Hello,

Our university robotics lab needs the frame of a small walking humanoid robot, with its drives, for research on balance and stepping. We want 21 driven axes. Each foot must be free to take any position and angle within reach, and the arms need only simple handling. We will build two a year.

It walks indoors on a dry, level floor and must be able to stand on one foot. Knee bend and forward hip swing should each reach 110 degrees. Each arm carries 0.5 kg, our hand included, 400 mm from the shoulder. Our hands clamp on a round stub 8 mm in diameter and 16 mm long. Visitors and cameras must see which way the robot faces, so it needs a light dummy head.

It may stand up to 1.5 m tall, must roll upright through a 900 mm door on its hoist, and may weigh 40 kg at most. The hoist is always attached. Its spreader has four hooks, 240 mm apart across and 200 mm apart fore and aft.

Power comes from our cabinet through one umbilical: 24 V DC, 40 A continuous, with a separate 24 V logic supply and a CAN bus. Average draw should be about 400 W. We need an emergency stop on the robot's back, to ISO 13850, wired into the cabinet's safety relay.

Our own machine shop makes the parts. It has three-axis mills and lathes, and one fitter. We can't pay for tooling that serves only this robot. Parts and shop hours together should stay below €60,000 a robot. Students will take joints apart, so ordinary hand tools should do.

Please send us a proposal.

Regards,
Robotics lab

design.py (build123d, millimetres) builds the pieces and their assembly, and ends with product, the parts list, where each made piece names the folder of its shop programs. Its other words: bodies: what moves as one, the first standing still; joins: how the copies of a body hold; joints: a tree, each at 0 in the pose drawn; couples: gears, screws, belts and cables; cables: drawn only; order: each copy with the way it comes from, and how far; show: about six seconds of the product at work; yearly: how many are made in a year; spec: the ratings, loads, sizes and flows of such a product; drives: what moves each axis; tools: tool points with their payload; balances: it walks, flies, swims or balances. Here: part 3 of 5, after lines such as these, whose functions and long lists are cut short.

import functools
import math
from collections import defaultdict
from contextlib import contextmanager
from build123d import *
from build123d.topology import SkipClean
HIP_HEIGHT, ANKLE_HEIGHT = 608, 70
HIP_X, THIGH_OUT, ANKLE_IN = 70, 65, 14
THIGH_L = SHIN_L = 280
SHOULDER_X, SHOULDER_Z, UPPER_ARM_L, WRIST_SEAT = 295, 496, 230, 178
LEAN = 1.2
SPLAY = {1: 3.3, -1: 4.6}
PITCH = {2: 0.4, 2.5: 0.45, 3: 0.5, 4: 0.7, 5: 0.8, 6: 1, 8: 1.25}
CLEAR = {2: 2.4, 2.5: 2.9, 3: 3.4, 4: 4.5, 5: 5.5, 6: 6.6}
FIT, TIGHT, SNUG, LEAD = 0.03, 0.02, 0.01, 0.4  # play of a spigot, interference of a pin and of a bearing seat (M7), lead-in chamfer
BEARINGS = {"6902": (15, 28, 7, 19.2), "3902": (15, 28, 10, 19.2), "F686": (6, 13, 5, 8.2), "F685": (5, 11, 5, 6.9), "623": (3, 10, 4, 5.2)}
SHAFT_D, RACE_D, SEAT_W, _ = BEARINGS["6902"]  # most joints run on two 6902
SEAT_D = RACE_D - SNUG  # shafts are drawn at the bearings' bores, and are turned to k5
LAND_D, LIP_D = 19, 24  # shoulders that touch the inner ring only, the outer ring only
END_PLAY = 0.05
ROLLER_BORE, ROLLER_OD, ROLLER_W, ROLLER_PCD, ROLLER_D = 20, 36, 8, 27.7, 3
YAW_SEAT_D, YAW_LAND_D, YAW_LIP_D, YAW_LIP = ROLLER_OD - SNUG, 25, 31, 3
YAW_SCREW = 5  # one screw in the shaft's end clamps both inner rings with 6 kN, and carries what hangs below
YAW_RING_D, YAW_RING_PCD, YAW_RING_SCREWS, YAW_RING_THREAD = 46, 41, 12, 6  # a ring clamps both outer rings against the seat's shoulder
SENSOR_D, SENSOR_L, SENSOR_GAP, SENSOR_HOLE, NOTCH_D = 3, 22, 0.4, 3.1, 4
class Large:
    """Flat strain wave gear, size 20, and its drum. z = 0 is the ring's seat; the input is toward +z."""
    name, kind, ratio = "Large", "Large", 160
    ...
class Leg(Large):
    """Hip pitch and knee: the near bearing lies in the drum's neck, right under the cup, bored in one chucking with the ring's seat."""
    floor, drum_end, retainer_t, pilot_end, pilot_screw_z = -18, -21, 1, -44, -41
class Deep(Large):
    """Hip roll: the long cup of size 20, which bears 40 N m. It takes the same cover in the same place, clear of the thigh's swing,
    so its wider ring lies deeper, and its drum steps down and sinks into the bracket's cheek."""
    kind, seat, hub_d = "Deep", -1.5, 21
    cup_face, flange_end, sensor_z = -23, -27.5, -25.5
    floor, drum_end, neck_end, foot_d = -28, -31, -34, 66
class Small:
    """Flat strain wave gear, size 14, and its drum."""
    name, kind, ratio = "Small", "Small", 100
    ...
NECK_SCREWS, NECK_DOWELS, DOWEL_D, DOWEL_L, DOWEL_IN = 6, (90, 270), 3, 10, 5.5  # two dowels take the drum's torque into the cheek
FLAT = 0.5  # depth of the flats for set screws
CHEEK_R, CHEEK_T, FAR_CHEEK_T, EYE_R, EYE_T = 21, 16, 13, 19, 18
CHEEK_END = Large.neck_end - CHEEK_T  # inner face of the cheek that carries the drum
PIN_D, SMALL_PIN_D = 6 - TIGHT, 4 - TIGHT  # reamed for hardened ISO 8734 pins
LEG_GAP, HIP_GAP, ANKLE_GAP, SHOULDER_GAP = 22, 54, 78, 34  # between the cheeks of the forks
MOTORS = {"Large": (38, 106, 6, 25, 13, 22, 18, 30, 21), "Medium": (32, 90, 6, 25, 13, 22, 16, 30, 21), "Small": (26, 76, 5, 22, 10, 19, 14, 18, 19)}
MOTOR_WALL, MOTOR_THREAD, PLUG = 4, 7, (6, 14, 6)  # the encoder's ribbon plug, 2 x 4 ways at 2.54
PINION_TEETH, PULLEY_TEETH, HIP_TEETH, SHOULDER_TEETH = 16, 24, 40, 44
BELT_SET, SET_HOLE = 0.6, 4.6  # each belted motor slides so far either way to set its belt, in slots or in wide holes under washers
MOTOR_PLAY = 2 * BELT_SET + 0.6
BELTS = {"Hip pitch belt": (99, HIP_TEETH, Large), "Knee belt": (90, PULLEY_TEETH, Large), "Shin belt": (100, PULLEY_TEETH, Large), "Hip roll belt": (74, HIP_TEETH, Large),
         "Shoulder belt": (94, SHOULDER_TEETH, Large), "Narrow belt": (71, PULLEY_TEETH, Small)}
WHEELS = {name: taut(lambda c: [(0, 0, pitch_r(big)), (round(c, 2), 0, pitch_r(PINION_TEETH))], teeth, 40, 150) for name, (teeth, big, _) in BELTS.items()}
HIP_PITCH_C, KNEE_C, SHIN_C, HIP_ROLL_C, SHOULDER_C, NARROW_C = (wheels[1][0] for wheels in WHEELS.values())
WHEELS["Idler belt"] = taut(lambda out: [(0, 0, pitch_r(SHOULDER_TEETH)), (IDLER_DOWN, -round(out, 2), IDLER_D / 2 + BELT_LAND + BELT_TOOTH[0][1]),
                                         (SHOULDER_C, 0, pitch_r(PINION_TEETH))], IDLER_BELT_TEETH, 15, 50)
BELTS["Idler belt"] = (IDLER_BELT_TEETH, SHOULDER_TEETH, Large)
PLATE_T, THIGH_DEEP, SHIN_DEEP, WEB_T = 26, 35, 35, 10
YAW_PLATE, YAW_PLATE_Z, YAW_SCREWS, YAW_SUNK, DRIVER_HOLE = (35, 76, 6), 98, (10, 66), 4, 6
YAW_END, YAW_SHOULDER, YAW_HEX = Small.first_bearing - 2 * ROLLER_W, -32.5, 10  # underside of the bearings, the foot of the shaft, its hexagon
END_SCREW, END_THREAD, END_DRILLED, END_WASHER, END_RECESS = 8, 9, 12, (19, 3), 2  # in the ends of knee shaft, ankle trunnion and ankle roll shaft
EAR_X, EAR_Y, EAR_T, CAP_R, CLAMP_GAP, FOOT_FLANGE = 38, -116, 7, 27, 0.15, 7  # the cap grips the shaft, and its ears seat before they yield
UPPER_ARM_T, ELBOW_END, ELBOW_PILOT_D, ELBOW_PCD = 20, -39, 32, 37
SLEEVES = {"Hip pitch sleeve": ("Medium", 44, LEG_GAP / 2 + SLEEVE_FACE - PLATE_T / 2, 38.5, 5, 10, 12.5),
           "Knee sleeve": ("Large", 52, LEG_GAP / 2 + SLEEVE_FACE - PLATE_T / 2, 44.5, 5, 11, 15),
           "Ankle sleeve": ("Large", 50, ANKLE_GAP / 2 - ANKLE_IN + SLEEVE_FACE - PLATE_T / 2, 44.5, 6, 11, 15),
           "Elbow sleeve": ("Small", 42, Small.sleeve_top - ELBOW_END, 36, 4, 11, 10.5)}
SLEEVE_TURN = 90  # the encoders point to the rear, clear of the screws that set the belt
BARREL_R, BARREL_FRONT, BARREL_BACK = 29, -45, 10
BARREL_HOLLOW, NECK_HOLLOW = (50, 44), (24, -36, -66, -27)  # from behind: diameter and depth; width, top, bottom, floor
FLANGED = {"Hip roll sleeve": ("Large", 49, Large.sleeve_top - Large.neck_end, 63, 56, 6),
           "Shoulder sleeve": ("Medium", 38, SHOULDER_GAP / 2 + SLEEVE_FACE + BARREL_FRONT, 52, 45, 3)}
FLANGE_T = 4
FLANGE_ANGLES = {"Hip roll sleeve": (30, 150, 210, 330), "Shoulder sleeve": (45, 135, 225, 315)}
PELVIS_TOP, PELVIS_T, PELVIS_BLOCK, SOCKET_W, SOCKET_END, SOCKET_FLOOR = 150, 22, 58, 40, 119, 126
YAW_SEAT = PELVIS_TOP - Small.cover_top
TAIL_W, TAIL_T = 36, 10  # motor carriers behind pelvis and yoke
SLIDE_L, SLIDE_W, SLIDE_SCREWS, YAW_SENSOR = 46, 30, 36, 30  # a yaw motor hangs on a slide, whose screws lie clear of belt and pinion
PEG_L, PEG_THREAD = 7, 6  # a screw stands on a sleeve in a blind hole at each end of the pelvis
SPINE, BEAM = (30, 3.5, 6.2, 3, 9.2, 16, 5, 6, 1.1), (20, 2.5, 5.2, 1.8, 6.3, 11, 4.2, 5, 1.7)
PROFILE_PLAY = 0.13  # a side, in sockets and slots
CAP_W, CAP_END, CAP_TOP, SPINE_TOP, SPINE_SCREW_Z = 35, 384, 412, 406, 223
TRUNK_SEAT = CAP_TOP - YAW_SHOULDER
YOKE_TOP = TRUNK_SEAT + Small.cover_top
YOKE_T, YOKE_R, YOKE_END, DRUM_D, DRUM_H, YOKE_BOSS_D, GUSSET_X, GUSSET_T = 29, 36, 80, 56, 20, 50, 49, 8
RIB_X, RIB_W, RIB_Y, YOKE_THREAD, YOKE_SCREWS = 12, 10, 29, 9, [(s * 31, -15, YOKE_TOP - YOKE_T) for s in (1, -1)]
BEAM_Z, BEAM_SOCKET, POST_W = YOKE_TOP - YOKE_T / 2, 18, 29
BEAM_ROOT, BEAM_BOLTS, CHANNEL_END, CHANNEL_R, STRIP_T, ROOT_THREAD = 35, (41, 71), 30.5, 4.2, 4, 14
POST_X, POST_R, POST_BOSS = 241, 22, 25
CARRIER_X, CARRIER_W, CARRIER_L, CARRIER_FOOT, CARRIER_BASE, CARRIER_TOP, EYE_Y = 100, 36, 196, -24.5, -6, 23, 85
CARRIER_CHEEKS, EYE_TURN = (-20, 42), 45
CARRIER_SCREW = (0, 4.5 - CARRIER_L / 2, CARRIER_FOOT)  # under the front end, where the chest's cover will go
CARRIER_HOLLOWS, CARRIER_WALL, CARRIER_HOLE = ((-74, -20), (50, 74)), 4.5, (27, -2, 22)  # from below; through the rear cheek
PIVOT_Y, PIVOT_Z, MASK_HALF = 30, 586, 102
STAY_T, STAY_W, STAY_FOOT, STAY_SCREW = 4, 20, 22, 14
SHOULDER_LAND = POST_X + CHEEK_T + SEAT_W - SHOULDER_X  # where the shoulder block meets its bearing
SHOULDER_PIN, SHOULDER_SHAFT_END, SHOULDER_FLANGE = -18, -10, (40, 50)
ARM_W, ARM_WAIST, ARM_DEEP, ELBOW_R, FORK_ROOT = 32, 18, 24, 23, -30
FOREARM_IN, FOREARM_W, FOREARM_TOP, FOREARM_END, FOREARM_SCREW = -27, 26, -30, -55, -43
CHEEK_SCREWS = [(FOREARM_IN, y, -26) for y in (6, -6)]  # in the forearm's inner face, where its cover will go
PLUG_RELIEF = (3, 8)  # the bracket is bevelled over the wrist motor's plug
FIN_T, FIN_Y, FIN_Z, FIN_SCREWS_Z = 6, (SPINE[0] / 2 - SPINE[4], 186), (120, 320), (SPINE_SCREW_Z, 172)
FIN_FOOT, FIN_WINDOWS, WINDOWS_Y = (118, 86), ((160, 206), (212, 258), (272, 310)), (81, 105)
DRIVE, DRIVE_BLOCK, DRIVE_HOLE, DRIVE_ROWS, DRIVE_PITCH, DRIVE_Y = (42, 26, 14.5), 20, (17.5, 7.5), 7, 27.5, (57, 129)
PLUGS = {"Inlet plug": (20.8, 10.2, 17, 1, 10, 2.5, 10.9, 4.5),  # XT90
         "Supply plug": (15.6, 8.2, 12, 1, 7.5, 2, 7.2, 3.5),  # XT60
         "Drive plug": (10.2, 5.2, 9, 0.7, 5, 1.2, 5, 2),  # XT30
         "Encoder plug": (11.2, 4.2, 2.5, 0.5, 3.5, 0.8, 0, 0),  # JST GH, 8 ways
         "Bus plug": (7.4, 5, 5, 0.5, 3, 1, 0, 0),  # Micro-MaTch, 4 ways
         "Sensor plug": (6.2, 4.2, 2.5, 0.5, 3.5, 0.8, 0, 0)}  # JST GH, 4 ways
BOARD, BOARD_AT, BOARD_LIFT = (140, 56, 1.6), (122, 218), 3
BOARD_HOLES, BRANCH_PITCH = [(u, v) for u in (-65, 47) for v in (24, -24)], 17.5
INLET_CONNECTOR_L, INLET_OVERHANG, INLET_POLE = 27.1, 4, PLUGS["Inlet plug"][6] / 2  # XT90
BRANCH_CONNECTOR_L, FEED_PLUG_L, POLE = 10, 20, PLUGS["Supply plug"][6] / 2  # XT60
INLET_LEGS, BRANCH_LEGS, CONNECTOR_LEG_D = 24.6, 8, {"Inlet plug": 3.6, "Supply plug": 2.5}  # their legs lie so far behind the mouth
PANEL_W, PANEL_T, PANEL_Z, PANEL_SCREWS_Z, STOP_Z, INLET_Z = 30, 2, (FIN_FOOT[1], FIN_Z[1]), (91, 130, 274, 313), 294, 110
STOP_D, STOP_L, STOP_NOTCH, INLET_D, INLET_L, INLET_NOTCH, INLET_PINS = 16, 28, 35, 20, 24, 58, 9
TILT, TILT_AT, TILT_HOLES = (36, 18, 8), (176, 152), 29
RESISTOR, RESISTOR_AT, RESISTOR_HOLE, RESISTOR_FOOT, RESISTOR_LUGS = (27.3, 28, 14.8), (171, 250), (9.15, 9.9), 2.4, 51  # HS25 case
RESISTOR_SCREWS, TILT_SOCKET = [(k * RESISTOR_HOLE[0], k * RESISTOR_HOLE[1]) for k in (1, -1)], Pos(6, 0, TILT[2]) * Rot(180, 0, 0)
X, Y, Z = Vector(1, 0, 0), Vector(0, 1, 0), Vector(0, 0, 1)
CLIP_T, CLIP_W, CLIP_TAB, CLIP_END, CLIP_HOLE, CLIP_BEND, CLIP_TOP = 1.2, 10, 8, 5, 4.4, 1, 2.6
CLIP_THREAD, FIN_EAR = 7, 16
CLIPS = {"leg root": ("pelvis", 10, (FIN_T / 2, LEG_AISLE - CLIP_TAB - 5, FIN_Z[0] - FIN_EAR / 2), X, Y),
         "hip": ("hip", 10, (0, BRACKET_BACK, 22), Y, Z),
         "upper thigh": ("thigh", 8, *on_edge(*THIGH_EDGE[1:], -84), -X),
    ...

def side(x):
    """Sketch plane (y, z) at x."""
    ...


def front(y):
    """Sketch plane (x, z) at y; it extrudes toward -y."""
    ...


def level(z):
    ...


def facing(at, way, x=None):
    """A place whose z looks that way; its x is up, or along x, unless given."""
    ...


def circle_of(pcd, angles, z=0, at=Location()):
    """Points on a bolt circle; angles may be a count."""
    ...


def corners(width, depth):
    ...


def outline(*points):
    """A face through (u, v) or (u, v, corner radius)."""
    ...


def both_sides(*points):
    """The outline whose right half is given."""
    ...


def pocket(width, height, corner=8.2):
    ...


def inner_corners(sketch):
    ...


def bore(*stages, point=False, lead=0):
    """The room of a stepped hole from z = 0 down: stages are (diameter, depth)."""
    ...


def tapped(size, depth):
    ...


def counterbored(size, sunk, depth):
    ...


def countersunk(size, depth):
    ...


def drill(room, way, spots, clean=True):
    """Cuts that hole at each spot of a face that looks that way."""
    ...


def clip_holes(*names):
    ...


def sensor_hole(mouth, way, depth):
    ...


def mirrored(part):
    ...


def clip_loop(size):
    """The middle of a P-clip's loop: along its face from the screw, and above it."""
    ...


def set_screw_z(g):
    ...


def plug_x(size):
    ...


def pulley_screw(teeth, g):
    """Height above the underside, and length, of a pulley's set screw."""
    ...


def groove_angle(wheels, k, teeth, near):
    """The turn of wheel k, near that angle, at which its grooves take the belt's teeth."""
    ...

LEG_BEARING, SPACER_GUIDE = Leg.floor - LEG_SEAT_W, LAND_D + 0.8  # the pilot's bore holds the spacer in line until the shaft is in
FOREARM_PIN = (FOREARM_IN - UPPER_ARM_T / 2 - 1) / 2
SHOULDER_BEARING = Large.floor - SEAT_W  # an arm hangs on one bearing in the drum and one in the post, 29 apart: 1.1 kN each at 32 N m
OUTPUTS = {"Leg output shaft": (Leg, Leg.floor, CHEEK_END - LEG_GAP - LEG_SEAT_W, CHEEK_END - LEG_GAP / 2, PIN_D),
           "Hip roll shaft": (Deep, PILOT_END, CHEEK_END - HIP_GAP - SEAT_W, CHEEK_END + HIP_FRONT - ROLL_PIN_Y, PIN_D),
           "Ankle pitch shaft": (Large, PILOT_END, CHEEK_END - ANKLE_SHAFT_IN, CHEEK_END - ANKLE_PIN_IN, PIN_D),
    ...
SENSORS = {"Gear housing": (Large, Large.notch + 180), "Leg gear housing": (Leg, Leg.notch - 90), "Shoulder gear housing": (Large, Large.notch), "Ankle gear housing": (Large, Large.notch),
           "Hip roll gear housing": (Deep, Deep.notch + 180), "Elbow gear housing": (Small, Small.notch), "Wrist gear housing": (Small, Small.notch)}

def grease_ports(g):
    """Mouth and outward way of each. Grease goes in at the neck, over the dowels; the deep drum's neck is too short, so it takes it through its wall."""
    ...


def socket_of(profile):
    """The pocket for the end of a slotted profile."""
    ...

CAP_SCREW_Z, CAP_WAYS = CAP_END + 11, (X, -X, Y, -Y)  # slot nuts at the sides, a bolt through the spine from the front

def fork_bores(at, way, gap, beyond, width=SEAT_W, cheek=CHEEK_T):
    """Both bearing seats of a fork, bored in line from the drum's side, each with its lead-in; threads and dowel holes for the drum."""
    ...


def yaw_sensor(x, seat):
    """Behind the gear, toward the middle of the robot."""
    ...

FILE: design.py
def yaw_gear_seat(x, seat, top):
    """Room for a small gear from above, its two bearings, its sensor, and its motor behind."""
    end, cover = seat + YAW_END + CLAMP_GAP, seat + Small.cover_top
    stages = ((Small.drum_d + 0.3, Small.lip), (Small.od + FIT, 0), (Small.cavity_d, Small.floor), (YAW_LIP_D, Small.first_bearing))
    drill(bore(*[(size, top - seat - z) for size, z in stages]), Z, [(x, 0, top)])
    drill(bore((YAW_SEAT_D, 2 * ROLLER_W - CLAMP_GAP), lead=LEAD), -Z, [(x, 0, end)])
    drill(tapped(2, YAW_RING_THREAD), -Z, circle_of(YAW_RING_PCD, YAW_RING_SCREWS, end, Pos(x, 0)))
    drill(tapped(3, 5.5), Z, circle_of(Small.pcd, Small.screws, seat, Pos(x, 0) * Rot(0, 0, 90)))
    drill(bore((MOTORS["Small"][0] + MOTOR_PLAY, TAIL_T)), Z, [(x, NARROW_C, cover)])
    drill(bore((3, TAIL_T)), Z, circle_of(SLIDE_SCREWS, (90, 270), cover, Pos(x, NARROW_C)))
    sensor_hole(*yaw_sensor(x, seat))


def motor_tail(x):
    return Pos(x, 0) * both_sides((TAIL_W / 2, 0), (TAIL_W / 2, NARROW_C + SLIDE_L / 2, TAIL_W / 2))


PELVIS_SCREW_Z, PEG_Z = PELVIS_TOP - 12, PELVIS_TOP - PELVIS_T + 6


def make_pelvis():
    half, socket, under = PELVIS_BLOCK / 2, SOCKET_W / 2, PELVIS_TOP - PELVIS_T
    with BuildPart() as pelvis:
        with BuildSketch(level(under)):
            ahead = [(socket, -socket), (socket, -11, 3.2), (HIP_X - half, -half, 3), (HIP_X + half, -half, 2)]
            add(both_sides(*ahead, *[(p[0], -p[1], *p[2:]) for p in reversed(ahead)]))
        extrude(amount=PELVIS_T)
        with BuildSketch(level(under)):
            Rectangle(SOCKET_W, SOCKET_W)
        extrude(amount=SOCKET_END - under)
        for s in (1, -1):
            with BuildSketch(level(PELVIS_TOP)) as tail:
                add(motor_tail(s * HIP_X))
                add(Pos(s * HIP_X, 0) * both_sides((half, 0), (half, half, 2)))
                fillet(inner_corners(tail.sketch_local), 6.5)
            extrude(amount=-TAIL_T)
            add(bore((YAW_RING_D, under - YAW_SEAT - YAW_END - CLAMP_GAP)).moved(Pos(s * HIP_X, 0, under)))
            yaw_gear_seat(s * HIP_X, YAW_SEAT, PELVIS_TOP)
            drill(bore((DRIVER_HOLE, TAIL_T)), Z, [(s * HIP_X + x, y, PELVIS_TOP) for x, y in corners(*YAW_SCREWS) if y > 0])
            drill(bore((4, PEG_THREAD), (4 - PITCH[4], PEG_THREAD + 1.5), point=True), X * s, [(s * (HIP_X + half), 0, PEG_Z)])
        extrude(level(PELVIS_TOP) * socket_of(SPINE), amount=SOCKET_FLOOR - PELVIS_TOP, mode=Mode.SUBTRACT)
        drill(bore((CLEAR[5], 6)), -Y, [(0, -socket, PELVIS_SCREW_Z)])
        drill(counterbored(6, 2, SOCKET_FLOOR - SOCKET_END), -Z, [(0, 0, SOCKET_END)])
    return pelvis.part


def slotted_section(profile):
    size, corner, slot, lip, deep, wide, core, _, web = profile
    half = size / 2
    with BuildSketch() as shape:
        RectangleRounded(size, size, corner)
        with PolarLocations(0, 4):
            add(both_sides((half - deep - web, half - deep), (wide / 2, wide / 2 + web), (wide / 2, half - lip), (slot / 2, half - lip), (slot / 2, half + 1)), mode=Mode.SUBTRACT)
        Circle(core / 2, mode=Mode.SUBTRACT)
    return shape.sketch


SPINE_L, BEAM_L = SPINE_TOP - SOCKET_FLOOR, POST_X - BEAM_ROOT


def make_spine():
    with BuildPart() as spine:
        extrude(slotted_section(SPINE), amount=SPINE_L)
        drill(bore((SPINE[7], 14)), -Z, [(0, 0, 0)])
        drill(bore((CLEAR[4], SPINE[0])), -Y, [(0, -SPINE[0] / 2, z - SOCKET_FLOOR) for z in FIN_SCREWS_Z])
        drill(bore((CLEAR[5], SPINE[0])), -Y, [(0, -SPINE[0] / 2, CAP_SCREW_Z - SOCKET_FLOOR)])
    return spine.part


def beam_section():
    """The profile with one closed face, which lies on top and stiffens it in twist."""
    size, _, slot, lip, *_ = BEAM
    with BuildSketch() as shape:
        add(slotted_section(BEAM))
        with Locations(((size - lip) / 2, 0)):
            Rectangle(lip, slot)
    return shape.sketch


def make_beam():
    with BuildPart() as beam:
        extrude(beam_section(), amount=BEAM_L)
        drill(bore((BEAM[7], 14)), Z, [(0, 0, BEAM_L)])
        drill(bore((CLEAR[4], BEAM[0])), X, [(BEAM[0] / 2, 0, x - BEAM_ROOT) for x in BEAM_BOLTS])
    return beam.part


def make_beam_clamp():
    """Lies on the beam, sunk in the yoke; x counts from the trunk's axis. The inner bolt goes down through it, the outer one comes up into its thread."""
    with BuildPart() as strip:
        with BuildSketch():
            with Locations(((BEAM_ROOT + YOKE_END) / 2, 0)):
                RectangleRounded(YOKE_END - BEAM_ROOT, BEAM[0] - 0.4, 2)
        extrude(amount=STRIP_T)
        drill(countersunk(4, STRIP_T), Z, [(BEAM_BOLTS[0], 0, STRIP_T)])
        drill(bore((4, STRIP_T)), Z, [(BEAM_BOLTS[1], 0, STRIP_T)])
    return strip.part


def make_yoke():
    under, end, half, floor = YOKE_TOP - YOKE_T, TRUNK_SEAT + YAW_END + CLAMP_GAP, YOKE_T / 2, BEAM_Z - BEAM[0] / 2
    with BuildPart() as yoke:
        with BuildSketch(level(under)) as hub:
            Circle(YOKE_BOSS_D / 2)
            Rectangle(2 * GUSSET_X, GUSSET_T)
            with Locations((RIB_X, 0), (-RIB_X, 0)):
                Rectangle(RIB_W, 2 * RIB_Y)
            fillet(inner_corners(hub.sketch_local), 3.2)
        extrude(amount=end - under)
        with BuildSketch(front(0)):
            add(both_sides((YOKE_BOSS_D / 2 + 2, end), (GUSSET_X, under - 1), (GUSSET_X, under)))
        extrude(amount=YOKE_R, both=True, mode=Mode.INTERSECT)
        with BuildSketch(level(under)) as plan:
            Circle(YOKE_R)
            Rectangle(2 * YOKE_END, YOKE_T)
            fillet(inner_corners(plan.sketch_local), 30)
        extrude(amount=YOKE_T)
        with BuildSketch(level(YOKE_TOP)) as tail:
            Circle(YOKE_R)
            add(motor_tail(0))
            fillet(inner_corners(tail.sketch_local), 6.5)
        extrude(amount=-TAIL_T)
        with BuildSketch(level(YOKE_TOP)):  # the drum guards the pulley; the belt leaves behind
            Circle(DRUM_D / 2)
            add(both_sides((15, 0), (15, DRUM_D)), mode=Mode.SUBTRACT)
        extrude(amount=DRUM_H)
        yaw_gear_seat(0, TRUNK_SEAT, YOKE_TOP + DRUM_H)
        for s in (1, -1):
            channel = Pos(s * YOKE_END, 0) * pocket(2 * (YOKE_END - CHANNEL_END), BEAM[0] + 2 * PROFILE_PLAY, CHANNEL_R)
            extrude(level(floor) * channel, amount=YOKE_TOP - floor, dir=Z, mode=Mode.SUBTRACT)
            drill(bore((4, ROOT_THREAD)), Z, [(s * BEAM_BOLTS[0], 0, floor)])
            for way in (-Y, -Z):
                drill(bore((CLEAR[4], 5)), way, [Vector(s * BEAM_BOLTS[1], 0, BEAM_Z) + way * half])
        drill(tapped(3, YOKE_THREAD), -Z, YOKE_SCREWS)
    return yoke.part


def make_eye_carrier():
    """Origin on the beam's axis. Two lifting eyes stand on it, far enough out for plumb slings to pass the mask, and its rear cheek carries a stay of the mask."""
    slot, end, (ahead, behind) = BEAM[0] / 2 + PROFILE_PLAY, CARRIER_L / 2, CARRIER_CHEEKS
    with BuildPart() as carrier:
        with BuildSketch(side(0)):
            add(outline((-end, CARRIER_FOOT), (end, CARRIER_FOOT), (end, CARRIER_BASE), (behind, CARRIER_BASE), (behind, CARRIER_TOP), (slot, CARRIER_TOP), (slot, -BEAM[0] / 2),
                        (-slot, -BEAM[0] / 2), (-slot, CARRIER_TOP), (ahead, CARRIER_TOP), (ahead, CARRIER_BASE), (-end, CARRIER_BASE)))
        extrude(amount=CARRIER_W / 2, both=True)
        for low, high in CARRIER_HOLLOWS:
            hollow = Pos(0, (low + high) / 2) * pocket(CARRIER_W - 2 * CARRIER_WALL, high - low, 5.2)
            extrude(level(CARRIER_FOOT) * hollow, amount=CARRIER_BASE - CARRIER_FOOT - CARRIER_WALL, dir=Z, mode=Mode.SUBTRACT)
        drill(bore((CARRIER_HOLE[2], CARRIER_W)), X, [(CARRIER_W / 2, *CARRIER_HOLE[:2])])
        drill(bore((8, CARRIER_BASE - CARRIER_FOOT)), Z, [(0, s * EYE_Y, CARRIER_BASE) for s in (1, -1)])
        drill(bore((CLEAR[4], -CARRIER_FOOT)), -Z, [(0, 0, CARRIER_FOOT)])
        drill(tapped(5, 9), Z, [(s * (MASK_HALF + STAY_T - STAY_SCREW - CARRIER_X), PIVOT_Y, CARRIER_TOP) for s in (1, -1)])
        drill(tapped(4, CLIP_THREAD), -Z, [Vector(CLIPS["carrier"][2]) - (CARRIER_X, 0, BEAM_Z)])
        drill(tapped(3, YOKE_THREAD), -Z, [CARRIER_SCREW])
    return carrier.part


STAY_H = PIVOT_Z - BEAM_Z - CARRIER_TOP


def make_mask_stay():
    """Origin under its outer face; the foot points to -x."""
    with BuildPart() as stay:
        with BuildSketch(front(0)):
            add(outline((-STAY_FOOT, 0), (0, 0, 2 * STAY_T), (0, STAY_H + STAY_W), (-STAY_T, STAY_H + STAY_W), (-STAY_T, STAY_T, STAY_T), (-STAY_FOOT, STAY_T)))
        extrude(amount=STAY_W / 2, both=True)
        with BuildSketch(side(0)):
            add(both_sides((STAY_W / 2, 0), (STAY_W / 2, STAY_H + STAY_W / 2, STAY_W / 2)))
        extrude(amount=-STAY_FOOT, mode=Mode.INTERSECT)
        drill(bore((CLEAR[6], STAY_T)), X, [(0, 0, STAY_H)])
        drill(bore((CLEAR[5], STAY_T)), -Z, [(-STAY_SCREW, 0, 0)])
    return stay.part


POST_DROP = SHOULDER_Z - BEAM_Z


def make_shoulder_post():
    """Origin: the middle of the face that carries the pitch gear."""
    half = POST_W / 2
    with BuildPart() as post:
        with BuildSketch(side(0)) as plate:
            Circle(POST_R)
            add(both_sides((half, -POST_DROP - half), (half, 0)))
            fillet(inner_corners(plate.sketch_local), 8.5)
        extrude(amount=CHEEK_T - 2)
        add(bore((2 * POST_R, POST_BOSS)).moved(facing((POST_BOSS, 0, 0), X)))
        with BuildSketch(side(0)):
            with Locations((0, -POST_DROP)):
                Rectangle(POST_W, POST_W)
        extrude(amount=-BEAM_SOCKET)
        extrude(side(0) * Pos(0, -POST_DROP) * socket_of(BEAM), amount=-BEAM_SOCKET, mode=Mode.SUBTRACT)
        fork_bores((0, 0, 0), -X, 0, POST_BOSS - CHEEK_T - SEAT_W)
        drill(counterbored(5, 5.5, CHEEK_T - 2), X, [(CHEEK_T - 2, 0, -POST_DROP)])
        for way in (Y, -Y):
            drill(bore((CLEAR[4], 5)), way, [Vector(-BEAM_SOCKET / 2, 0, -POST_DROP) + way * half])
    return post.part


def make_shoulder_block():
    """Pitch and roll axes cross at its origin; the pitch shaft comes from -x."""
    half, face = SHOULDER_GAP / 2 - 1, SHOULDER_LAND + 3
    with BuildPart() as block:
        with BuildSketch(front(0)):
            add(outline((face, -EYE_R), (EYE_R, -EYE_R, EYE_R), (EYE_R, EYE_R, EYE_R), (face, EYE_R)))
        extrude(amount=half, both=True)
        with BuildSketch(side(face)):
            RectangleRounded(*SHOULDER_FLANGE, 6)
        extrude(amount=6)
        add(bore((LAND_D, 4)).moved(facing((SHOULDER_LAND + END_PLAY, 0, 0), -X)))
        add(bore((LAND_D, SHOULDER_GAP - 2 * END_PLAY)).moved(facing((0, END_PLAY - SHOULDER_GAP / 2, 0), -Y)))
        drill(bore((SHAFT_D, SHOULDER_GAP), lead=LEAD), -Y, [(0, END_PLAY - SHOULDER_GAP / 2, 0)])
        drill(bore((SHAFT_D, SHOULDER_SHAFT_END - SHOULDER_LAND + 1), lead=LEAD), -X, [(SHOULDER_LAND + END_PLAY, 0, 0)])
        drill(bore((PIN_D, 2 * CHEEK_R)), Z, [(x, 0, CHEEK_R) for x in (0, SHOULDER_PIN)])
    return block.part


@functools.cache
def make_left_upper_arm():
    elbow, roll, half = -UPPER_ARM_L, -SHOULDER_C, UPPER_ARM_T / 2
    face, back, cheek = -SHOULDER_GAP / 2 - CHEEK_T, SHOULDER_GAP / 2 + FAR_CHEEK_T, SHOULDER_GAP / 2
    motor, _, _, _, pcd, _ = FLANGED["Shoulder sleeve"]
    with BuildPart() as arm:
        with BuildSketch(front(back)) as plan:
            Circle(CHEEK_R)
            add(both_sides((ARM_W / 2, roll), (ARM_W / 2, 0)))
            with Locations((0, roll)):
                Circle(BARREL_R)
            add(both_sides((half, elbow - 30), (half, roll)))
            fillet(inner_corners(plan.sketch_local), 8.5)
        extrude(amount=back - BARREL_FRONT)
        with BuildSketch(side(0)) as edge:
            add(outline((face, 30), (face, roll + BARREL_R + 8, 8.5), (BARREL_FRONT, roll + BARREL_R), (BARREL_FRONT, roll - BARREL_R - 2), (-ARM_DEEP, roll - 46, 12), (-ARM_DEEP, elbow + 64, 40),
                        (-ARM_WAIST, elbow + 36, 40), (-ARM_WAIST, elbow), (ARM_WAIST, elbow), (ARM_WAIST, elbow + 36, 40), (ARM_DEEP, elbow + 64, 40), (ARM_DEEP, roll - 46, 12),
                        (BARREL_BACK, roll - BARREL_R - 2, 12), (BARREL_BACK, roll + BARREL_R + 2, 12), (back, FORK_ROOT - 14, 12), (back, 30),
                        (cheek, 30), (cheek, FORK_ROOT, 8.5), (-cheek, FORK_ROOT, 8.5), (-cheek, 30)))
            with Locations((0, elbow)):
                Circle(ELBOW_R)
            fillet([v for v in inner_corners(edge.sketch_local) if v.Y < elbow + ELBOW_R], 10)
        extrude(amount=BARREL_R + 1, both=True, mode=Mode.INTERSECT)
        fork_bores((0, face, 0), -Y, SHOULDER_GAP, FAR_CHEEK_T - SEAT_W)
        drill(bore((MOTORS[motor][0] + MOTOR_PLAY, BARREL_BACK - BARREL_FRONT)), -Y, [(0, BARREL_FRONT, roll)])
        drill(tapped(3, 7), -Y, circle_of(pcd, FLANGE_ANGLES["Shoulder sleeve"], 0, facing((0, BARREL_FRONT, roll), -Y)))
        drill(bore((MOTORS["Small"][0] + MOTOR_PLAY, UPPER_ARM_T)), X, [(half, 0, elbow + NARROW_C)])
        drill(bore((SET_HOLE, UPPER_ARM_T)), X, [(half, 0, elbow + NARROW_C + s * SLEEVES["Elbow sleeve"][3] / 2) for s in (1, -1)])
        drill(bore((ELBOW_PILOT_D, 2.3), (LAND_D + 2, UPPER_ARM_T), lead=0.3), X, [(half, 0, elbow)])
        drill(counterbored(3, 6, UPPER_ARM_T), -X, circle_of(ELBOW_PCD, 4, 0, facing((-half, 0, elbow), -X)))
        drill(bore(BARREL_HOLLOW), Y, [(0, BARREL_BACK, roll)])
        wide, top, bottom, floor = NECK_HOLLOW
        extrude(front(floor) * Pos(0, (top + bottom) / 2) * pocket(wide, top - bottom), amount=back - floor, dir=Y, mode=Mode.SUBTRACT)
        clip_holes("shoulder", "elbow")
    return arm.part


def make_right_upper_arm():
    return mirrored(make_left_upper_arm())


def make_forearm_bracket():
    """Origin at the elbow; its cheek lies on the inner side, -x."""
    half, cheek, land = FOREARM_W / 2, -UPPER_ARM_T / 2 - 1, UPPER_ARM_T / 2 - 2 - END_PLAY
    with BuildPart() as bracket:
        with BuildSketch(side(FOREARM_IN)):
            add(both_sides((half, FOREARM_END), (half, FOREARM_TOP, 20), (EYE_R, -6, EYE_R), (EYE_R, EYE_R, EYE_R)))
        extrude(amount=half - FOREARM_IN)
        with BuildSketch(front(0)):
            add(outline((FOREARM_IN, 30), (FOREARM_IN, FOREARM_END + 9), (FOREARM_IN + 9, FOREARM_END), (half - PLUG_RELIEF[0], FOREARM_END), (half, FOREARM_END + PLUG_RELIEF[1]),
                        (half, FOREARM_TOP), (cheek, FOREARM_TOP), (cheek, 30)))
        extrude(amount=EYE_R + 1, both=True, mode=Mode.INTERSECT)
        add(bore((LAND_D, land - cheek)).moved(facing((land, 0, 0), X)))
        drill(bore((SHAFT_D, land - FOREARM_IN), lead=LEAD), X, [(land, 0, 0)])
        drill(bore((SMALL_PIN_D, 2 * CHEEK_R)), -Y, [(FOREARM_PIN, -CHEEK_R, 0)])
        drill(bore((SHAFT_D, FOREARM_TOP - FOREARM_END), lead=LEAD), -Z, [(0, 0, FOREARM_END)])
        for way in (Y, -Y):
            drill(counterbored(4, 2.5, 7), way, [way * half + Z * FOREARM_SCREW])
        drill(tapped(4, 9.5), -X, CHEEK_SCREWS)
    return bracket.part


def drive_places():
    """Fourteen drives on the left of the plate, seven on its right."""
    low = (FIN_Z[0] + FIN_Z[1] - (DRIVE_ROWS - 1) * DRIVE_PITCH) / 2
    return [facing((s * FIN_T / 2, DRIVE_Y[k], low + row * DRIVE_PITCH), X * s, -Y) for s, k in ((1, 0), (-1, 0), (1, 1)) for row in range(DRIVE_ROWS)]


BOARD_PLACE = facing((-FIN_T / 2 - BOARD_LIFT, *BOARD_AT), -X)
TILT_PLACE, RESISTOR_PLACE = [facing((-FIN_T / 2, *at), -X) for at in (TILT_AT, RESISTOR_AT)]
PLATE_THREADS = [(place * Pos(spot)).position for place, spots in ((BOARD_PLACE, BOARD_HOLES), (RESISTOR_PLACE, RESISTOR_SCREWS)) for spot in spots]
# The board's sockets: place on its edge and the way the lead leaves. The inlet looks down, with 34 free to the supply socket's axis; the branches look up.
BOARD_END, BOARD_EDGE = BOARD[0] / 2, BOARD[1] / 2
BOARD_PLUGS = {"inlet": ((-BOARD_END - INLET_OVERHANG, -8), -X), **{f"{name} power": ((BOARD_END, k * BRANCH_PITCH), X) for k, name in enumerate(("right", "left", "arm"), -1)},
               **{name: ((u, BOARD_EDGE), Y) for name, u in (("stop", -56), ("inlet bus", -44), ("tilt", -32), ("arm bus", -21), ("left bus", -9.5), ("right bus", 2), ("brake", 14))}}
POWER_SOCKETS = {"inlet": "Inlet plug", **dict.fromkeys(("right power", "left power", "arm power"), "Supply plug")}


def power_mouth(name):
    """Where the two halves of one of the board's power connectors meet; the live half has the nose."""
    return BOARD_PLACE * facing((*BOARD_PLUGS[name][0], BOARD[2] + PLUGS[POWER_SOCKETS[name]][1] / 2), X)


def module_screws():
    """Where the screws of the drives and of the tilt sensor go into the plate."""
    spots = [place * Pos(k * DRIVE_HOLE[0], k * DRIVE_HOLE[1]) for place in drive_places() for k in (1, -1)] + [TILT_PLACE * Pos(k * TILT_HOLES / 2, 0) for k in (1, -1)]
    return [spot.position for spot in spots]


def make_drive_plate():
    """Heat spreader for the servo drives; its front edge is screwed against the floor of the spine's rear slot."""
    (ahead, behind), (low, high) = FIN_Y, FIN_Z
    with BuildPart() as plate:
        with BuildSketch(side(0)):
            add(outline((ahead, PELVIS_TOP + 2), (SOCKET_W / 2 + 1, PELVIS_TOP + 2, 3.2), (SOCKET_W / 2 + 1, low), (FIN_FOOT[0], low, 6), (*FIN_FOOT, 12),
                        (behind, FIN_FOOT[1]), (behind, high), (ahead, high)))
            for name, edge, hole in (("leg root", low, CLEAR[4]), ("arm root", high, 4)):  # ears for the clips
                _, y, z = CLIPS[name][2]
                with Locations((y + 6, edge)):
                    RectangleRounded(26, 2 * FIN_EAR, 4)
                with Locations((y, z)):
                    Circle(hole / 2, mode=Mode.SUBTRACT)
            for z, d, deep in ((STOP_Z, STOP_D, STOP_NOTCH), (INLET_Z, INLET_D, INLET_NOTCH)):
                with Locations((behind, z)):
                    RectangleRounded(2 * deep, d + 8, 5, mode=Mode.SUBTRACT)
            for bottom, top in FIN_WINDOWS:
                with Locations((sum(WINDOWS_Y) / 2, (bottom + top) / 2)):
                    RectangleRounded(WINDOWS_Y[1] - WINDOWS_Y[0], top - bottom, 5, mode=Mode.SUBTRACT)
        extrude(amount=FIN_T / 2, both=True)
        drill(bore((2.5, FIN_T)), X, [(FIN_T / 2, p.Y, p.Z) for p in module_screws()])
        drill(bore((3, FIN_T)), X, [(FIN_T / 2, p.Y, p.Z) for p in PLATE_THREADS])
        drill(tapped(4, 9), -Y, [(0, ahead, z) for z in FIN_SCREWS_Z])
        drill(tapped(3, 7), Y, [(0, behind, z) for z in PANEL_SCREWS_Z])
    return plate.part


def make_rear_panel():
    """Flat, with y for the height."""
    with BuildPart() as panel:
        with BuildSketch():
            add(both_sides((PANEL_W / 2, PANEL_Z[0], 3), (PANEL_W / 2, PANEL_Z[1], 3)))
            for z, d in ((STOP_Z, STOP_D + 0.2), (INLET_Z, INLET_D + 0.2), *[(z, CLEAR[3]) for z in PANEL_SCREWS_Z]):
                with Locations((0, z)):
                    Circle(d / 2, mode=Mode.SUBTRACT)
        extrude(amount=PANEL_T)
    return panel.part


def make_power_board():
    with BuildPart() as board:
        with BuildSketch():
            Rectangle(*BOARD[:2])
            with Locations(*BOARD_HOLES):
                Circle(1.6, mode=Mode.SUBTRACT)
            for name, plug in POWER_SOCKETS.items():
                edge, way = BOARD_PLUGS[name]
                legs, pole = (INLET_LEGS, INLET_POLE) if name == "inlet" else (BRANCH_LEGS, POLE)
                with Locations(*[Vector(edge) - way * legs + Y * (k * pole) for k in (1, -1)]):
                    Circle(CONNECTOR_LEG_D[plug] / 2 + 0.1, mode=Mode.SUBTRACT)
        extrude(amount=BOARD[2])
    return board.part


# Layout: where each copy stands, on which body, and when it goes in

places, bodies, joins, joints, couples, drives, motors, sensors = defaultdict(list), defaultdict(list), [], [], [], [], {}, {}
open_steps = [[]]
# Screws that are shut in a gear or turn with it, or are too short to keep their preload by stretch
LOCKED = {"Cap": ("M3x8", "M4x8", "M4x10", "M4x16", "M4x20", "M5x8"), "Button": ("M5x12", "M8x10"), "Countersunk": ("M2x8", "M4x16")}


def copy(piece, body, place):
    places[piece].append(place)
    bodies[body].append(name := f"{piece}-{len(places[piece])}")
    return name


def way_of(frame, way=Z):
    return (frame * Pos(way)).position - frame.position


def rounded(vector, digits=3):
    return [round(v, digits) for v in vector]


def step(names, way=None, travel=0, **more):
    open_steps[-1].append({"put": names, **({"from": rounded(way, 6), "travel": travel} if way else {}), **more})


def put(piece, body, place, way=None, travel=0):
    step([name := copy(piece, body, place)], way, travel)
    return name


@contextmanager
def aside(name, way, travel):
    """What is put in here is built on the bench, and then goes in as one."""
    open_steps.append([])
    yield
    steps = open_steps.pop()
    open_steps[-1].append({"group": name, "steps": steps})
    step(["@" + name], way, travel)


def screws(kind, size, body, frame, spots, way=Z, beyond=2, washers=False):
    """Screws whose heads look that way in the frame."""
    if washers:
        step([copy("Washer M3", body, frame * facing(spot, way)) for spot in spots], way_of(frame, way), 3)
        spots = [Vector(spot) + way * 0.5 for spot in spots]
    name = f"{kind} screw {size}" + ", thread lock" * (kind == "Set" or size in LOCKED.get(kind, ()))
    names = [copy(name, body, frame * facing(spot, way)) for spot in spots]
    step(names, way_of(frame, way), float(size.split("x")[1]) + beyond)
    return names


def dowel(size, body, place, *through):
    """A cross pin along the place's x."""
    length = float(size.split("x")[1])
    pin = put(f"Cross pin {size}", body, place * facing((-length / 2, 0, 0), X), way_of(place, X), length + 5)
    joins.extend([pin, other, "press"] for other in through)


def bearing(size, place, seat, body, inner_body, way=None, travel=0, **more):
    """Pressed into its seat; gives the inner ring."""
    outer, inner = copy(f"Bearing {size} outer ring", body, place), copy(f"Bearing {size} inner ring", inner_body, place)
    step([outer, inner], way, travel, **more)
    if seat:
        joins.append([outer, seat, "press"])
    return inner if seat else (inner, outer)


def pressed(shaft, *rings):
    joins.extend([ring, shaft, "press"] for ring in rings)


def end_screw(body, end):
    """A black washer and a button screw on a shaft's end."""
    put("End washer", body, end, way_of(end), 8)
    screws("Button", f"M{END_SCREW}x10", body, end, [(0, 0, END_WASHER[1])])


def hinge(name, on, moves, frame, axis, span=None):
    joints.append({"name": name, "type": "hinge", "on": on, "moves": moves, "at": rounded(frame.position), "axis": rounded(axis, 6), **({"range": rounded(span, 1)} if span else {})})

class DrivenAxis:
    """One of the 21 driven axes. gear: its ring's seat; the drum is on the body "held", the cup on "turned"."""

    def __init__(self, name, on, moves, g, gear, axis, span, rating, drum_moves=False):
        self.name, self.g, self.gear, self.axis, self.rating, self.z = name, g, gear, axis, rating, way_of(gear)
        self.held, self.turned = (moves, on) if drum_moves else (on, moves)
        self.motor_turn = 0  # by whole holes of its six, where its encoder would meet a screw
        self.input, self.ratio = f"{name} input", g.ratio if drum_moves else -g.ratio
        hinge(name, on, moves, gear, axis, span)
        hinge(self.input, self.held, self.input, gear, axis)

    def fork_bearings(self, link, gap, mouth):
        """The far bearing comes in sideways through the fork's mouth, and is pressed to its lip by a mandrel through the near seat.
        The near one, unless it lies in the drum, is pressed in by the drum's pilot, which sets its depth as the neck meets the cheek."""
        self.housing, self.cheek = {Large: "Gear housing", Leg: "Leg gear housing", Deep: "Hip roll gear housing"}[self.g], link
        size = "3902" if self.g is Leg else "6902"
        width = BEARINGS[size][2]
        self.inner = [bearing(size, self.gear * Pos(0, 0, CHEEK_END - gap - width), link, self.held, self.turned, path=[rounded(self.z * (width + 1), 5), rounded(mouth * 50)])]
        if self.g is not Leg:
            self.inner.append(bearing(size, self.gear * Pos(0, 0, CHEEK_END), link, self.held, self.turned, self.z, CHEEK_T + 5))

    def sensor(self, seat, frame, angle):
        """Glued into its hole against a feeler gauge on the flange, before the cup goes on."""
        tip = circle_of(self.g.boss_d + 2 * SENSOR_GAP, [angle])[0]
        place = frame * facing(tip + Z * self.g.sensor_z, tip.normalized())
        joins.append([put("Home sensor", self.held, place, way_of(place), SENSOR_L + 5), seat, "glue"])
        sensors[self.name] = (self.held, place * Pos(0, 0, SENSOR_L))

    def drum(self, shaft, out, link, pin, rings=None, half_turn=False):
        self.output(shaft, out, link, pin, self.neck(out, half_turn), rings)

    def neck(self, out, half_turn):
        """Housing on the cheek's dowels; gives it and its place."""
        g, place = self.g, self.gear * Rot(0, 0, 180 * half_turn)
        step(dowels := [copy("Neck dowel", self.held, self.gear * Pos(spot)) for spot in circle_of(g.neck_pcd, NECK_DOWELS, g.neck_end - DOWEL_IN)], self.z, DOWEL_L)
        pressed(self.cheek, *dowels)
        if g is Leg:
            put("Leg spacer", self.turned, out, self.z, 25)
        if self.housing == "Shoulder gear housing":
            put("Shoulder spacer", self.turned, out, self.z, 25)
        with aside(f"{self.name} housing", self.z, 20):
            housing = put(self.housing, self.held, place)
            for spot, way in grease_ports(g):
                screws("Set", "M3x3", self.held, place, [spot + way * 0.8], way)
            if self.housing == "Shoulder gear housing":
                self.inner.append(bearing("6902", self.gear * Pos(0, 0, SHOULDER_BEARING), housing, self.held, self.turned, self.z, 30))
            if g is Leg:
                self.inner.append(bearing("3902", self.gear * Pos(0, 0, LEG_BEARING), housing, self.held, self.turned, self.z, 35))
                put("Bearing retainer", self.held, self.gear * Pos(0, 0, g.floor), self.z, 25)
        screws(*(("Countersunk", "M4x16") if g is Deep else ("Cap", "M4x20")), self.held, self.gear, circle_of(g.neck_pcd, NECK_SCREWS, g.floor + Leg.retainer_t * (g is Leg)))
        if g is Leg:
            self.pilot_screw()
        return housing, place

    def output(self, shaft, out, link, pin, housing, rings=None):
        """Output shaft through both bearings and the link's eye, cross pin, sensor, cup."""
        name = put(shaft, self.turned, out, self.z, 10 - OUTPUTS[shaft][2])
        pressed(name, *(rings or self.inner))
        dowel(pin, self.turned, out * Pos(0, 0, OUTPUTS[shaft][3]), link, name)
        self.sensor(*housing, SENSORS[self.housing][1])
        self.cup(out)

    def drum_bearings(self, housing, spacer, second):
        """A small drum's two bearings, one from each end, with the spacer between them; gives the inner rings."""
        near = bearing("6902", self.gear * Pos(0, 0, Small.first_bearing - SEAT_W), housing, self.held, self.turned, self.z, 25)
        put(spacer, self.turned, self.gear, -self.z, 25)
        return near, bearing("6902", self.gear * Pos(0, 0, second - SEAT_W), housing, self.held, self.turned, -self.z, 25)

    def cup(self, out):
        g = self.g
        self.flexspline = put(f"{g.kind} flexspline", self.turned, out, self.z, 40)
        put(f"{g.name} clamp washer", self.turned, out * Pos(0, 0, g.cup_face + g.boss_t), self.z, 40)
        screws("Cap", f"M{g.cup_screw}x8", self.turned, out, circle_of(g.cup_pcd, g.cup_screws, g.cup_face + g.boss_t + g.washer_t))

    def ring(self, way=None):
        put(f"{self.g.kind} circular spline", self.held, self.gear, way or self.z, 40)

    def wave_generator(self, place, way):
        g = self.g
        self.plug = put(f"{g.kind} wave generator", self.input, place, way, 15)
        screws("Set", "M3x4", self.input, place, [(g.stub_d / 2 - FLAT + 4, 0, set_screw_z(g))], X, g.drum_d / 2)

    def pulley(self, piece, teeth, body, place):
        g = self.g
        name, (high, length) = put(piece, body, place, self.z, 25), pulley_screw(teeth, g)
        screws("Set", f"M3x{length}", body, place, [(g.stub_d / 2 - FLAT + length, 0, high)], X)
        return name

    def motor(self, size, face, body, rotor_body, turn, screw, count=3, sunk=0):
        """From behind, with its screws from the front."""
        _, length, _, out, _, pcd, encoder, *_ = MOTORS[size]
        can = face * Rot(0, 0, self.motor_turn)
        self.by = [copy(f"{size} motor", body, can), copy(f"{size} motor rotor", rotor_body, turn)]
        step([*self.by, case := copy(f"{size} motor encoder", body, can * Pos(0, 0, -length))], -way_of(face), length + out + 5)
        screws(*screw, body, face, circle_of(pcd, count, sunk))
        pressed(case, put("Motor plug", body, socket := can * Pos(plug_x(size), 0, -length - encoder), -way_of(face), 6))
        motors[self.name] = (body, socket * Pos(0, 0, -PLUG[2]))

    def in_line(self, size, face_z, turn, keys, screw, wall):
        """The wave generator sits on the motor's own shaft. Its set screw is started on the bench, and tightened through a key hole."""
        face, key = self.gear * Pos(0, 0, face_z), keys[0]
        self.motor(size, face * Rot(0, 0, turn) * Rot(180, 0, 0), self.held, self.input, face * Rot(0, 0, key) * Rot(180, 0, 0), ("Cap", screw), sunk=wall)
        with aside(f"{self.name} wave generator", -self.z, 15):
            self.wave_generator(self.gear * Rot(0, 0, key), -self.z)
        for spot in circle_of(self.g.drum_d - 0.2, keys):
            screws("Set", "M3x4", self.held, self.gear, [spot + Z * set_screw_z(self.g)], spot.normalized())

    def cover(self, shaft, belt, skip=(), frame=None):
        """Ring, then the cover with input shaft, wave generator and pulley. The gear is greased, and liquid gasket seals the ring's two faces; neither is drawn"""
        g, teeth, self.belt_name = self.g, BELTS[belt][1], belt
        turn = (frame or self.gear) * Rot(0, 0, groove_angle(WHEELS[belt], 0, teeth, 90))
        self.ring()
        with aside(f"{self.name} cover", self.z, 45):
            stub = put(shaft, self.input, turn)
            self.wave_generator(turn, -self.z)
            rings = [bearing(g.bearing, self.gear * Pos(0, 0, g.hub_top + 0.5), None, self.held, self.input, self.z, 35)]
            lid = put(f"{g.name} gear cover", self.held, self.gear, self.z, 42)
            rings.append(bearing(g.bearing, self.gear * Pos(0, 0, g.bearing_top) * Rot(180, 0, 0), None, self.held, self.input, self.z, 30))
            pressed(stub, *[inner for inner, _ in rings])
            pressed(lid, *[outer for _, outer in rings])
            self.wheel = self.pulley({SHOULDER_TEETH: "Shoulder pulley", HIP_TEETH: "Hip pulley"}.get(teeth, f"{g.name} pulley"), teeth, self.input, turn * Pos(0, 0, g.flange_z))
        angles = [a for a in range(0, 360, 360 // g.screws) if a not in skip]
        screws("Cap", "M3x16" if g is Small else "M3x25", self.held, self.gear, circle_of(g.pcd, angles, g.cover_top))

    def belt(self, size, body, frame, face_z, turn=0, count=3):
        """frame: the gear's place as the motor's link carries it, with x toward the motor."""
        g, wheels, rotor = self.g, WHEELS[self.belt_name], f"{self.name} rotor"
        centre = frame * Pos(wheels[-1][0], 0)
        shaft = centre * Rot(0, 0, groove_angle(wheels, len(wheels) - 1, PINION_TEETH, 90))
        self.motor(size, centre * Pos(0, 0, face_z) * Rot(0, 0, turn), body, rotor, shaft * Pos(0, 0, face_z), ("Countersunk", "M3x10"), count, MOTOR_WALL)
        band = copy(self.belt_name, body, frame * Pos(0, 0, g.flange_z + 1.5 + g.belt_w / 2))
        # With the motor slid inward, a wide belt is laid slack round pulley and bare shaft, and the pinion slides into it; a narrow one slips over its pinion's end
        if g is not Small:
            step([band], in_place="wound")
        pinion = self.pulley(f"{g.name} pinion", PINION_TEETH, rotor, shaft * Pos(0, 0, g.flange_z))
        if g is Small:
            step([band], in_place="wound")
        hinge(rotor, body, rotor, centre, self.axis)
        couples.append({"follows": rotor, "drive": self.input, "between": [pinion, self.wheel], "belt": band})

    def slotted(self, sleeve, body, frame):
        """Motor in a slotted sleeve on the link's outer face."""
        size, _, length, pcd, *_ = SLEEVES[sleeve]
        seat = frame * Pos(WHEELS[self.belt_name][-1][0], 0, self.g.sleeve_top - length)
        put(sleeve, body, seat, self.z, 10)
        screw, under = ("M3x25", UPPER_ARM_T) if self.g is Small else ("M3x16", WEB_T)
        screws("Cap", screw, body, seat, circle_of(pcd, 2, -under), -Z, washers=self.g is Small)
        self.motor_turn = 180 * (way_of(frame, Y).Y < 0)
        self.belt(size, body, frame, self.g.sleeve_top - MOTOR_WALL, SLEEVE_TURN)

    def flanged(self, sleeve, turn):
        size, _, length, _, pcd, count = FLANGED[sleeve]
        seat = self.gear * Pos(WHEELS[self.belt_name][-1][0], 0, Large.sleeve_top - length) * Rot(0, 0, turn)
        step([copy(sleeve, self.held, seat)], path=[rounded(way_of(seat, X) * BELT_SET, 5), rounded(self.z * 15, 5)])  # it passes the drum at the outer end of its slots
        screws("Cap", "M3x10", self.held, seat, circle_of(pcd, FLANGE_ANGLES[sleeve], FLANGE_T))
        self.belt(size, self.held, self.gear, Large.sleeve_top - MOTOR_WALL, turn, count)

    def yaw_bearings(self, link):
        """Both go in from below, ring on ring with nothing between, so no size of the shop's sets their preload. The shaft's end screw clamps the split inner rings."""
        self.cheek = link
        self.inner = [bearing("crossed roller", self.gear * Pos(0, 0, z), link, self.held, self.turned, -self.z, 20) for z in (YAW_END + ROLLER_W, YAW_END)]
        put("Yaw bearing ring", self.held, self.gear, -self.z, 5)
        screws("Countersunk", "M2x8", self.held, self.gear, circle_of(YAW_RING_PCD, YAW_RING_SCREWS, YAW_END - YAW_LIP), -Z)

    def pilot_screw(self):
        ahead = Y * -math.copysign(1, way_of(self.gear, Y).Y)
        screws("Set", "M3x6", self.held, self.gear, [ahead * ((SEAT_D - FIT) / 2 + 6) + Z * Leg.pilot_screw_z], ahead)

    def yaw_gear(self, shaft, sensor):
        """Hub on the shaft's hexagon, sensor, cup, end screw, cover, and the motor behind."""
        out, slide = self.gear * Rot(0, 0, sensor - Small.notch), self.gear * Pos(NARROW_C, 0, Small.cover_top)
        pressed(shaft, *self.inner, put("Yaw hub", self.turned, out, self.z, 50))
        self.sensor(self.cheek, self.gear, sensor)
        self.cup(out)
        screws("Button", f"M{YAW_SCREW}x12", self.turned, out, [(0, 0, Small.cup_face + Small.boss_t + Small.washer_t)])
        self.cover("Yaw input shaft", "Narrow belt")
        put("Motor slide", self.held, slide, self.z, 10)
        screws("Cap", "M3x10", self.held, slide, circle_of(SLIDE_SCREWS, 2, MOTOR_WALL), washers=True)
        self.belt("Small", self.held, self.gear, Small.cover_top)

    def done(self):
        couples.insert(0, {"follows": self.input, "drive": self.name, "ratio": self.ratio, "between": [self.plug, self.flexspline], "unit": True})
        drives.append({"joint": self.name, "by": self.by, **dict(zip(("rated", "peak", "speed"), self.rating))})


# Rated and peak torque in N m, speed in degrees a second: motor x belt x gear x efficiency (0.65, small gears 0.7), no more than the gear bears.
# The shoulders' drives limit their current: pitch to 43 MPa and 2 degrees of twist in the beam, roll to half of what the pitch bearings bear.
# On one foot with the trunk upright, ankle roll holds 18 N m and hip roll 37, of its gear's 40 and its motor's lasting 49.
# Hip roll's gear bears 92 N m for a moment; its drive limits the current to the 72 that the yaw bearings bear.
RATINGS = {"yaw": (5.2, 19, 90), "hip roll": (40, 72, 90), "hip pitch": (26, 64, 130), "knee": (28, 64, 150), "ankle pitch": (28, 64, 130), "ankle roll": (19.7, 40, 90),
           "shoulder pitch": (10.4, 15, 120), "shoulder roll": (28, 32, 120), "elbow": (5.2, 19, 120), "wrist": (3.5, 12, 180)}
SIDES = {1: "left", -1: "right"}
PELVIS = Pos(-1, 0, HIP_HEIGHT) * Rot(0, -LEAN, 0)
frames = {"pelvis": PELVIS, "chest": PELVIS}


def body_of(s, link):
    return link if link in frames else f"{SIDES[s]} {link}"


def on_side(s, *vectors):
    return [Vector(s * x, y, z) for x, y, z in vectors]


def put_clip(s, name):
    """Gives its body and the top of its tab."""
    link, size, *where = CLIPS[name]
    body = body_of(s, link)
    place = frames[body] * facing(*on_side(s, *where))
    put(f"Cable clip {size}", body, place * Pos(clip_loop(size)[0], 0) * Rot(0, 0, 180), way_of(place), 5)
    return body, place * Pos(0, 0, CLIP_TOP)


def screwed_clip(s, name):
    screws("Button", "M4x8", *put_clip(s, name), [(0, 0, 0)])


def knee_bend(s):
    """Half the knee's angle at which that sole lies on the floor."""
    splay = math.radians(SPLAY[s])
    drop = (PELVIS * Pos(s * HIP_X, 0, 0)).position.Z + (THIGH_OUT - ANKLE_IN) * math.sin(splay) - ANKLE_HEIGHT
    return math.degrees(math.acos(drop / math.cos(splay) / (THIGH_L + SHIN_L)))
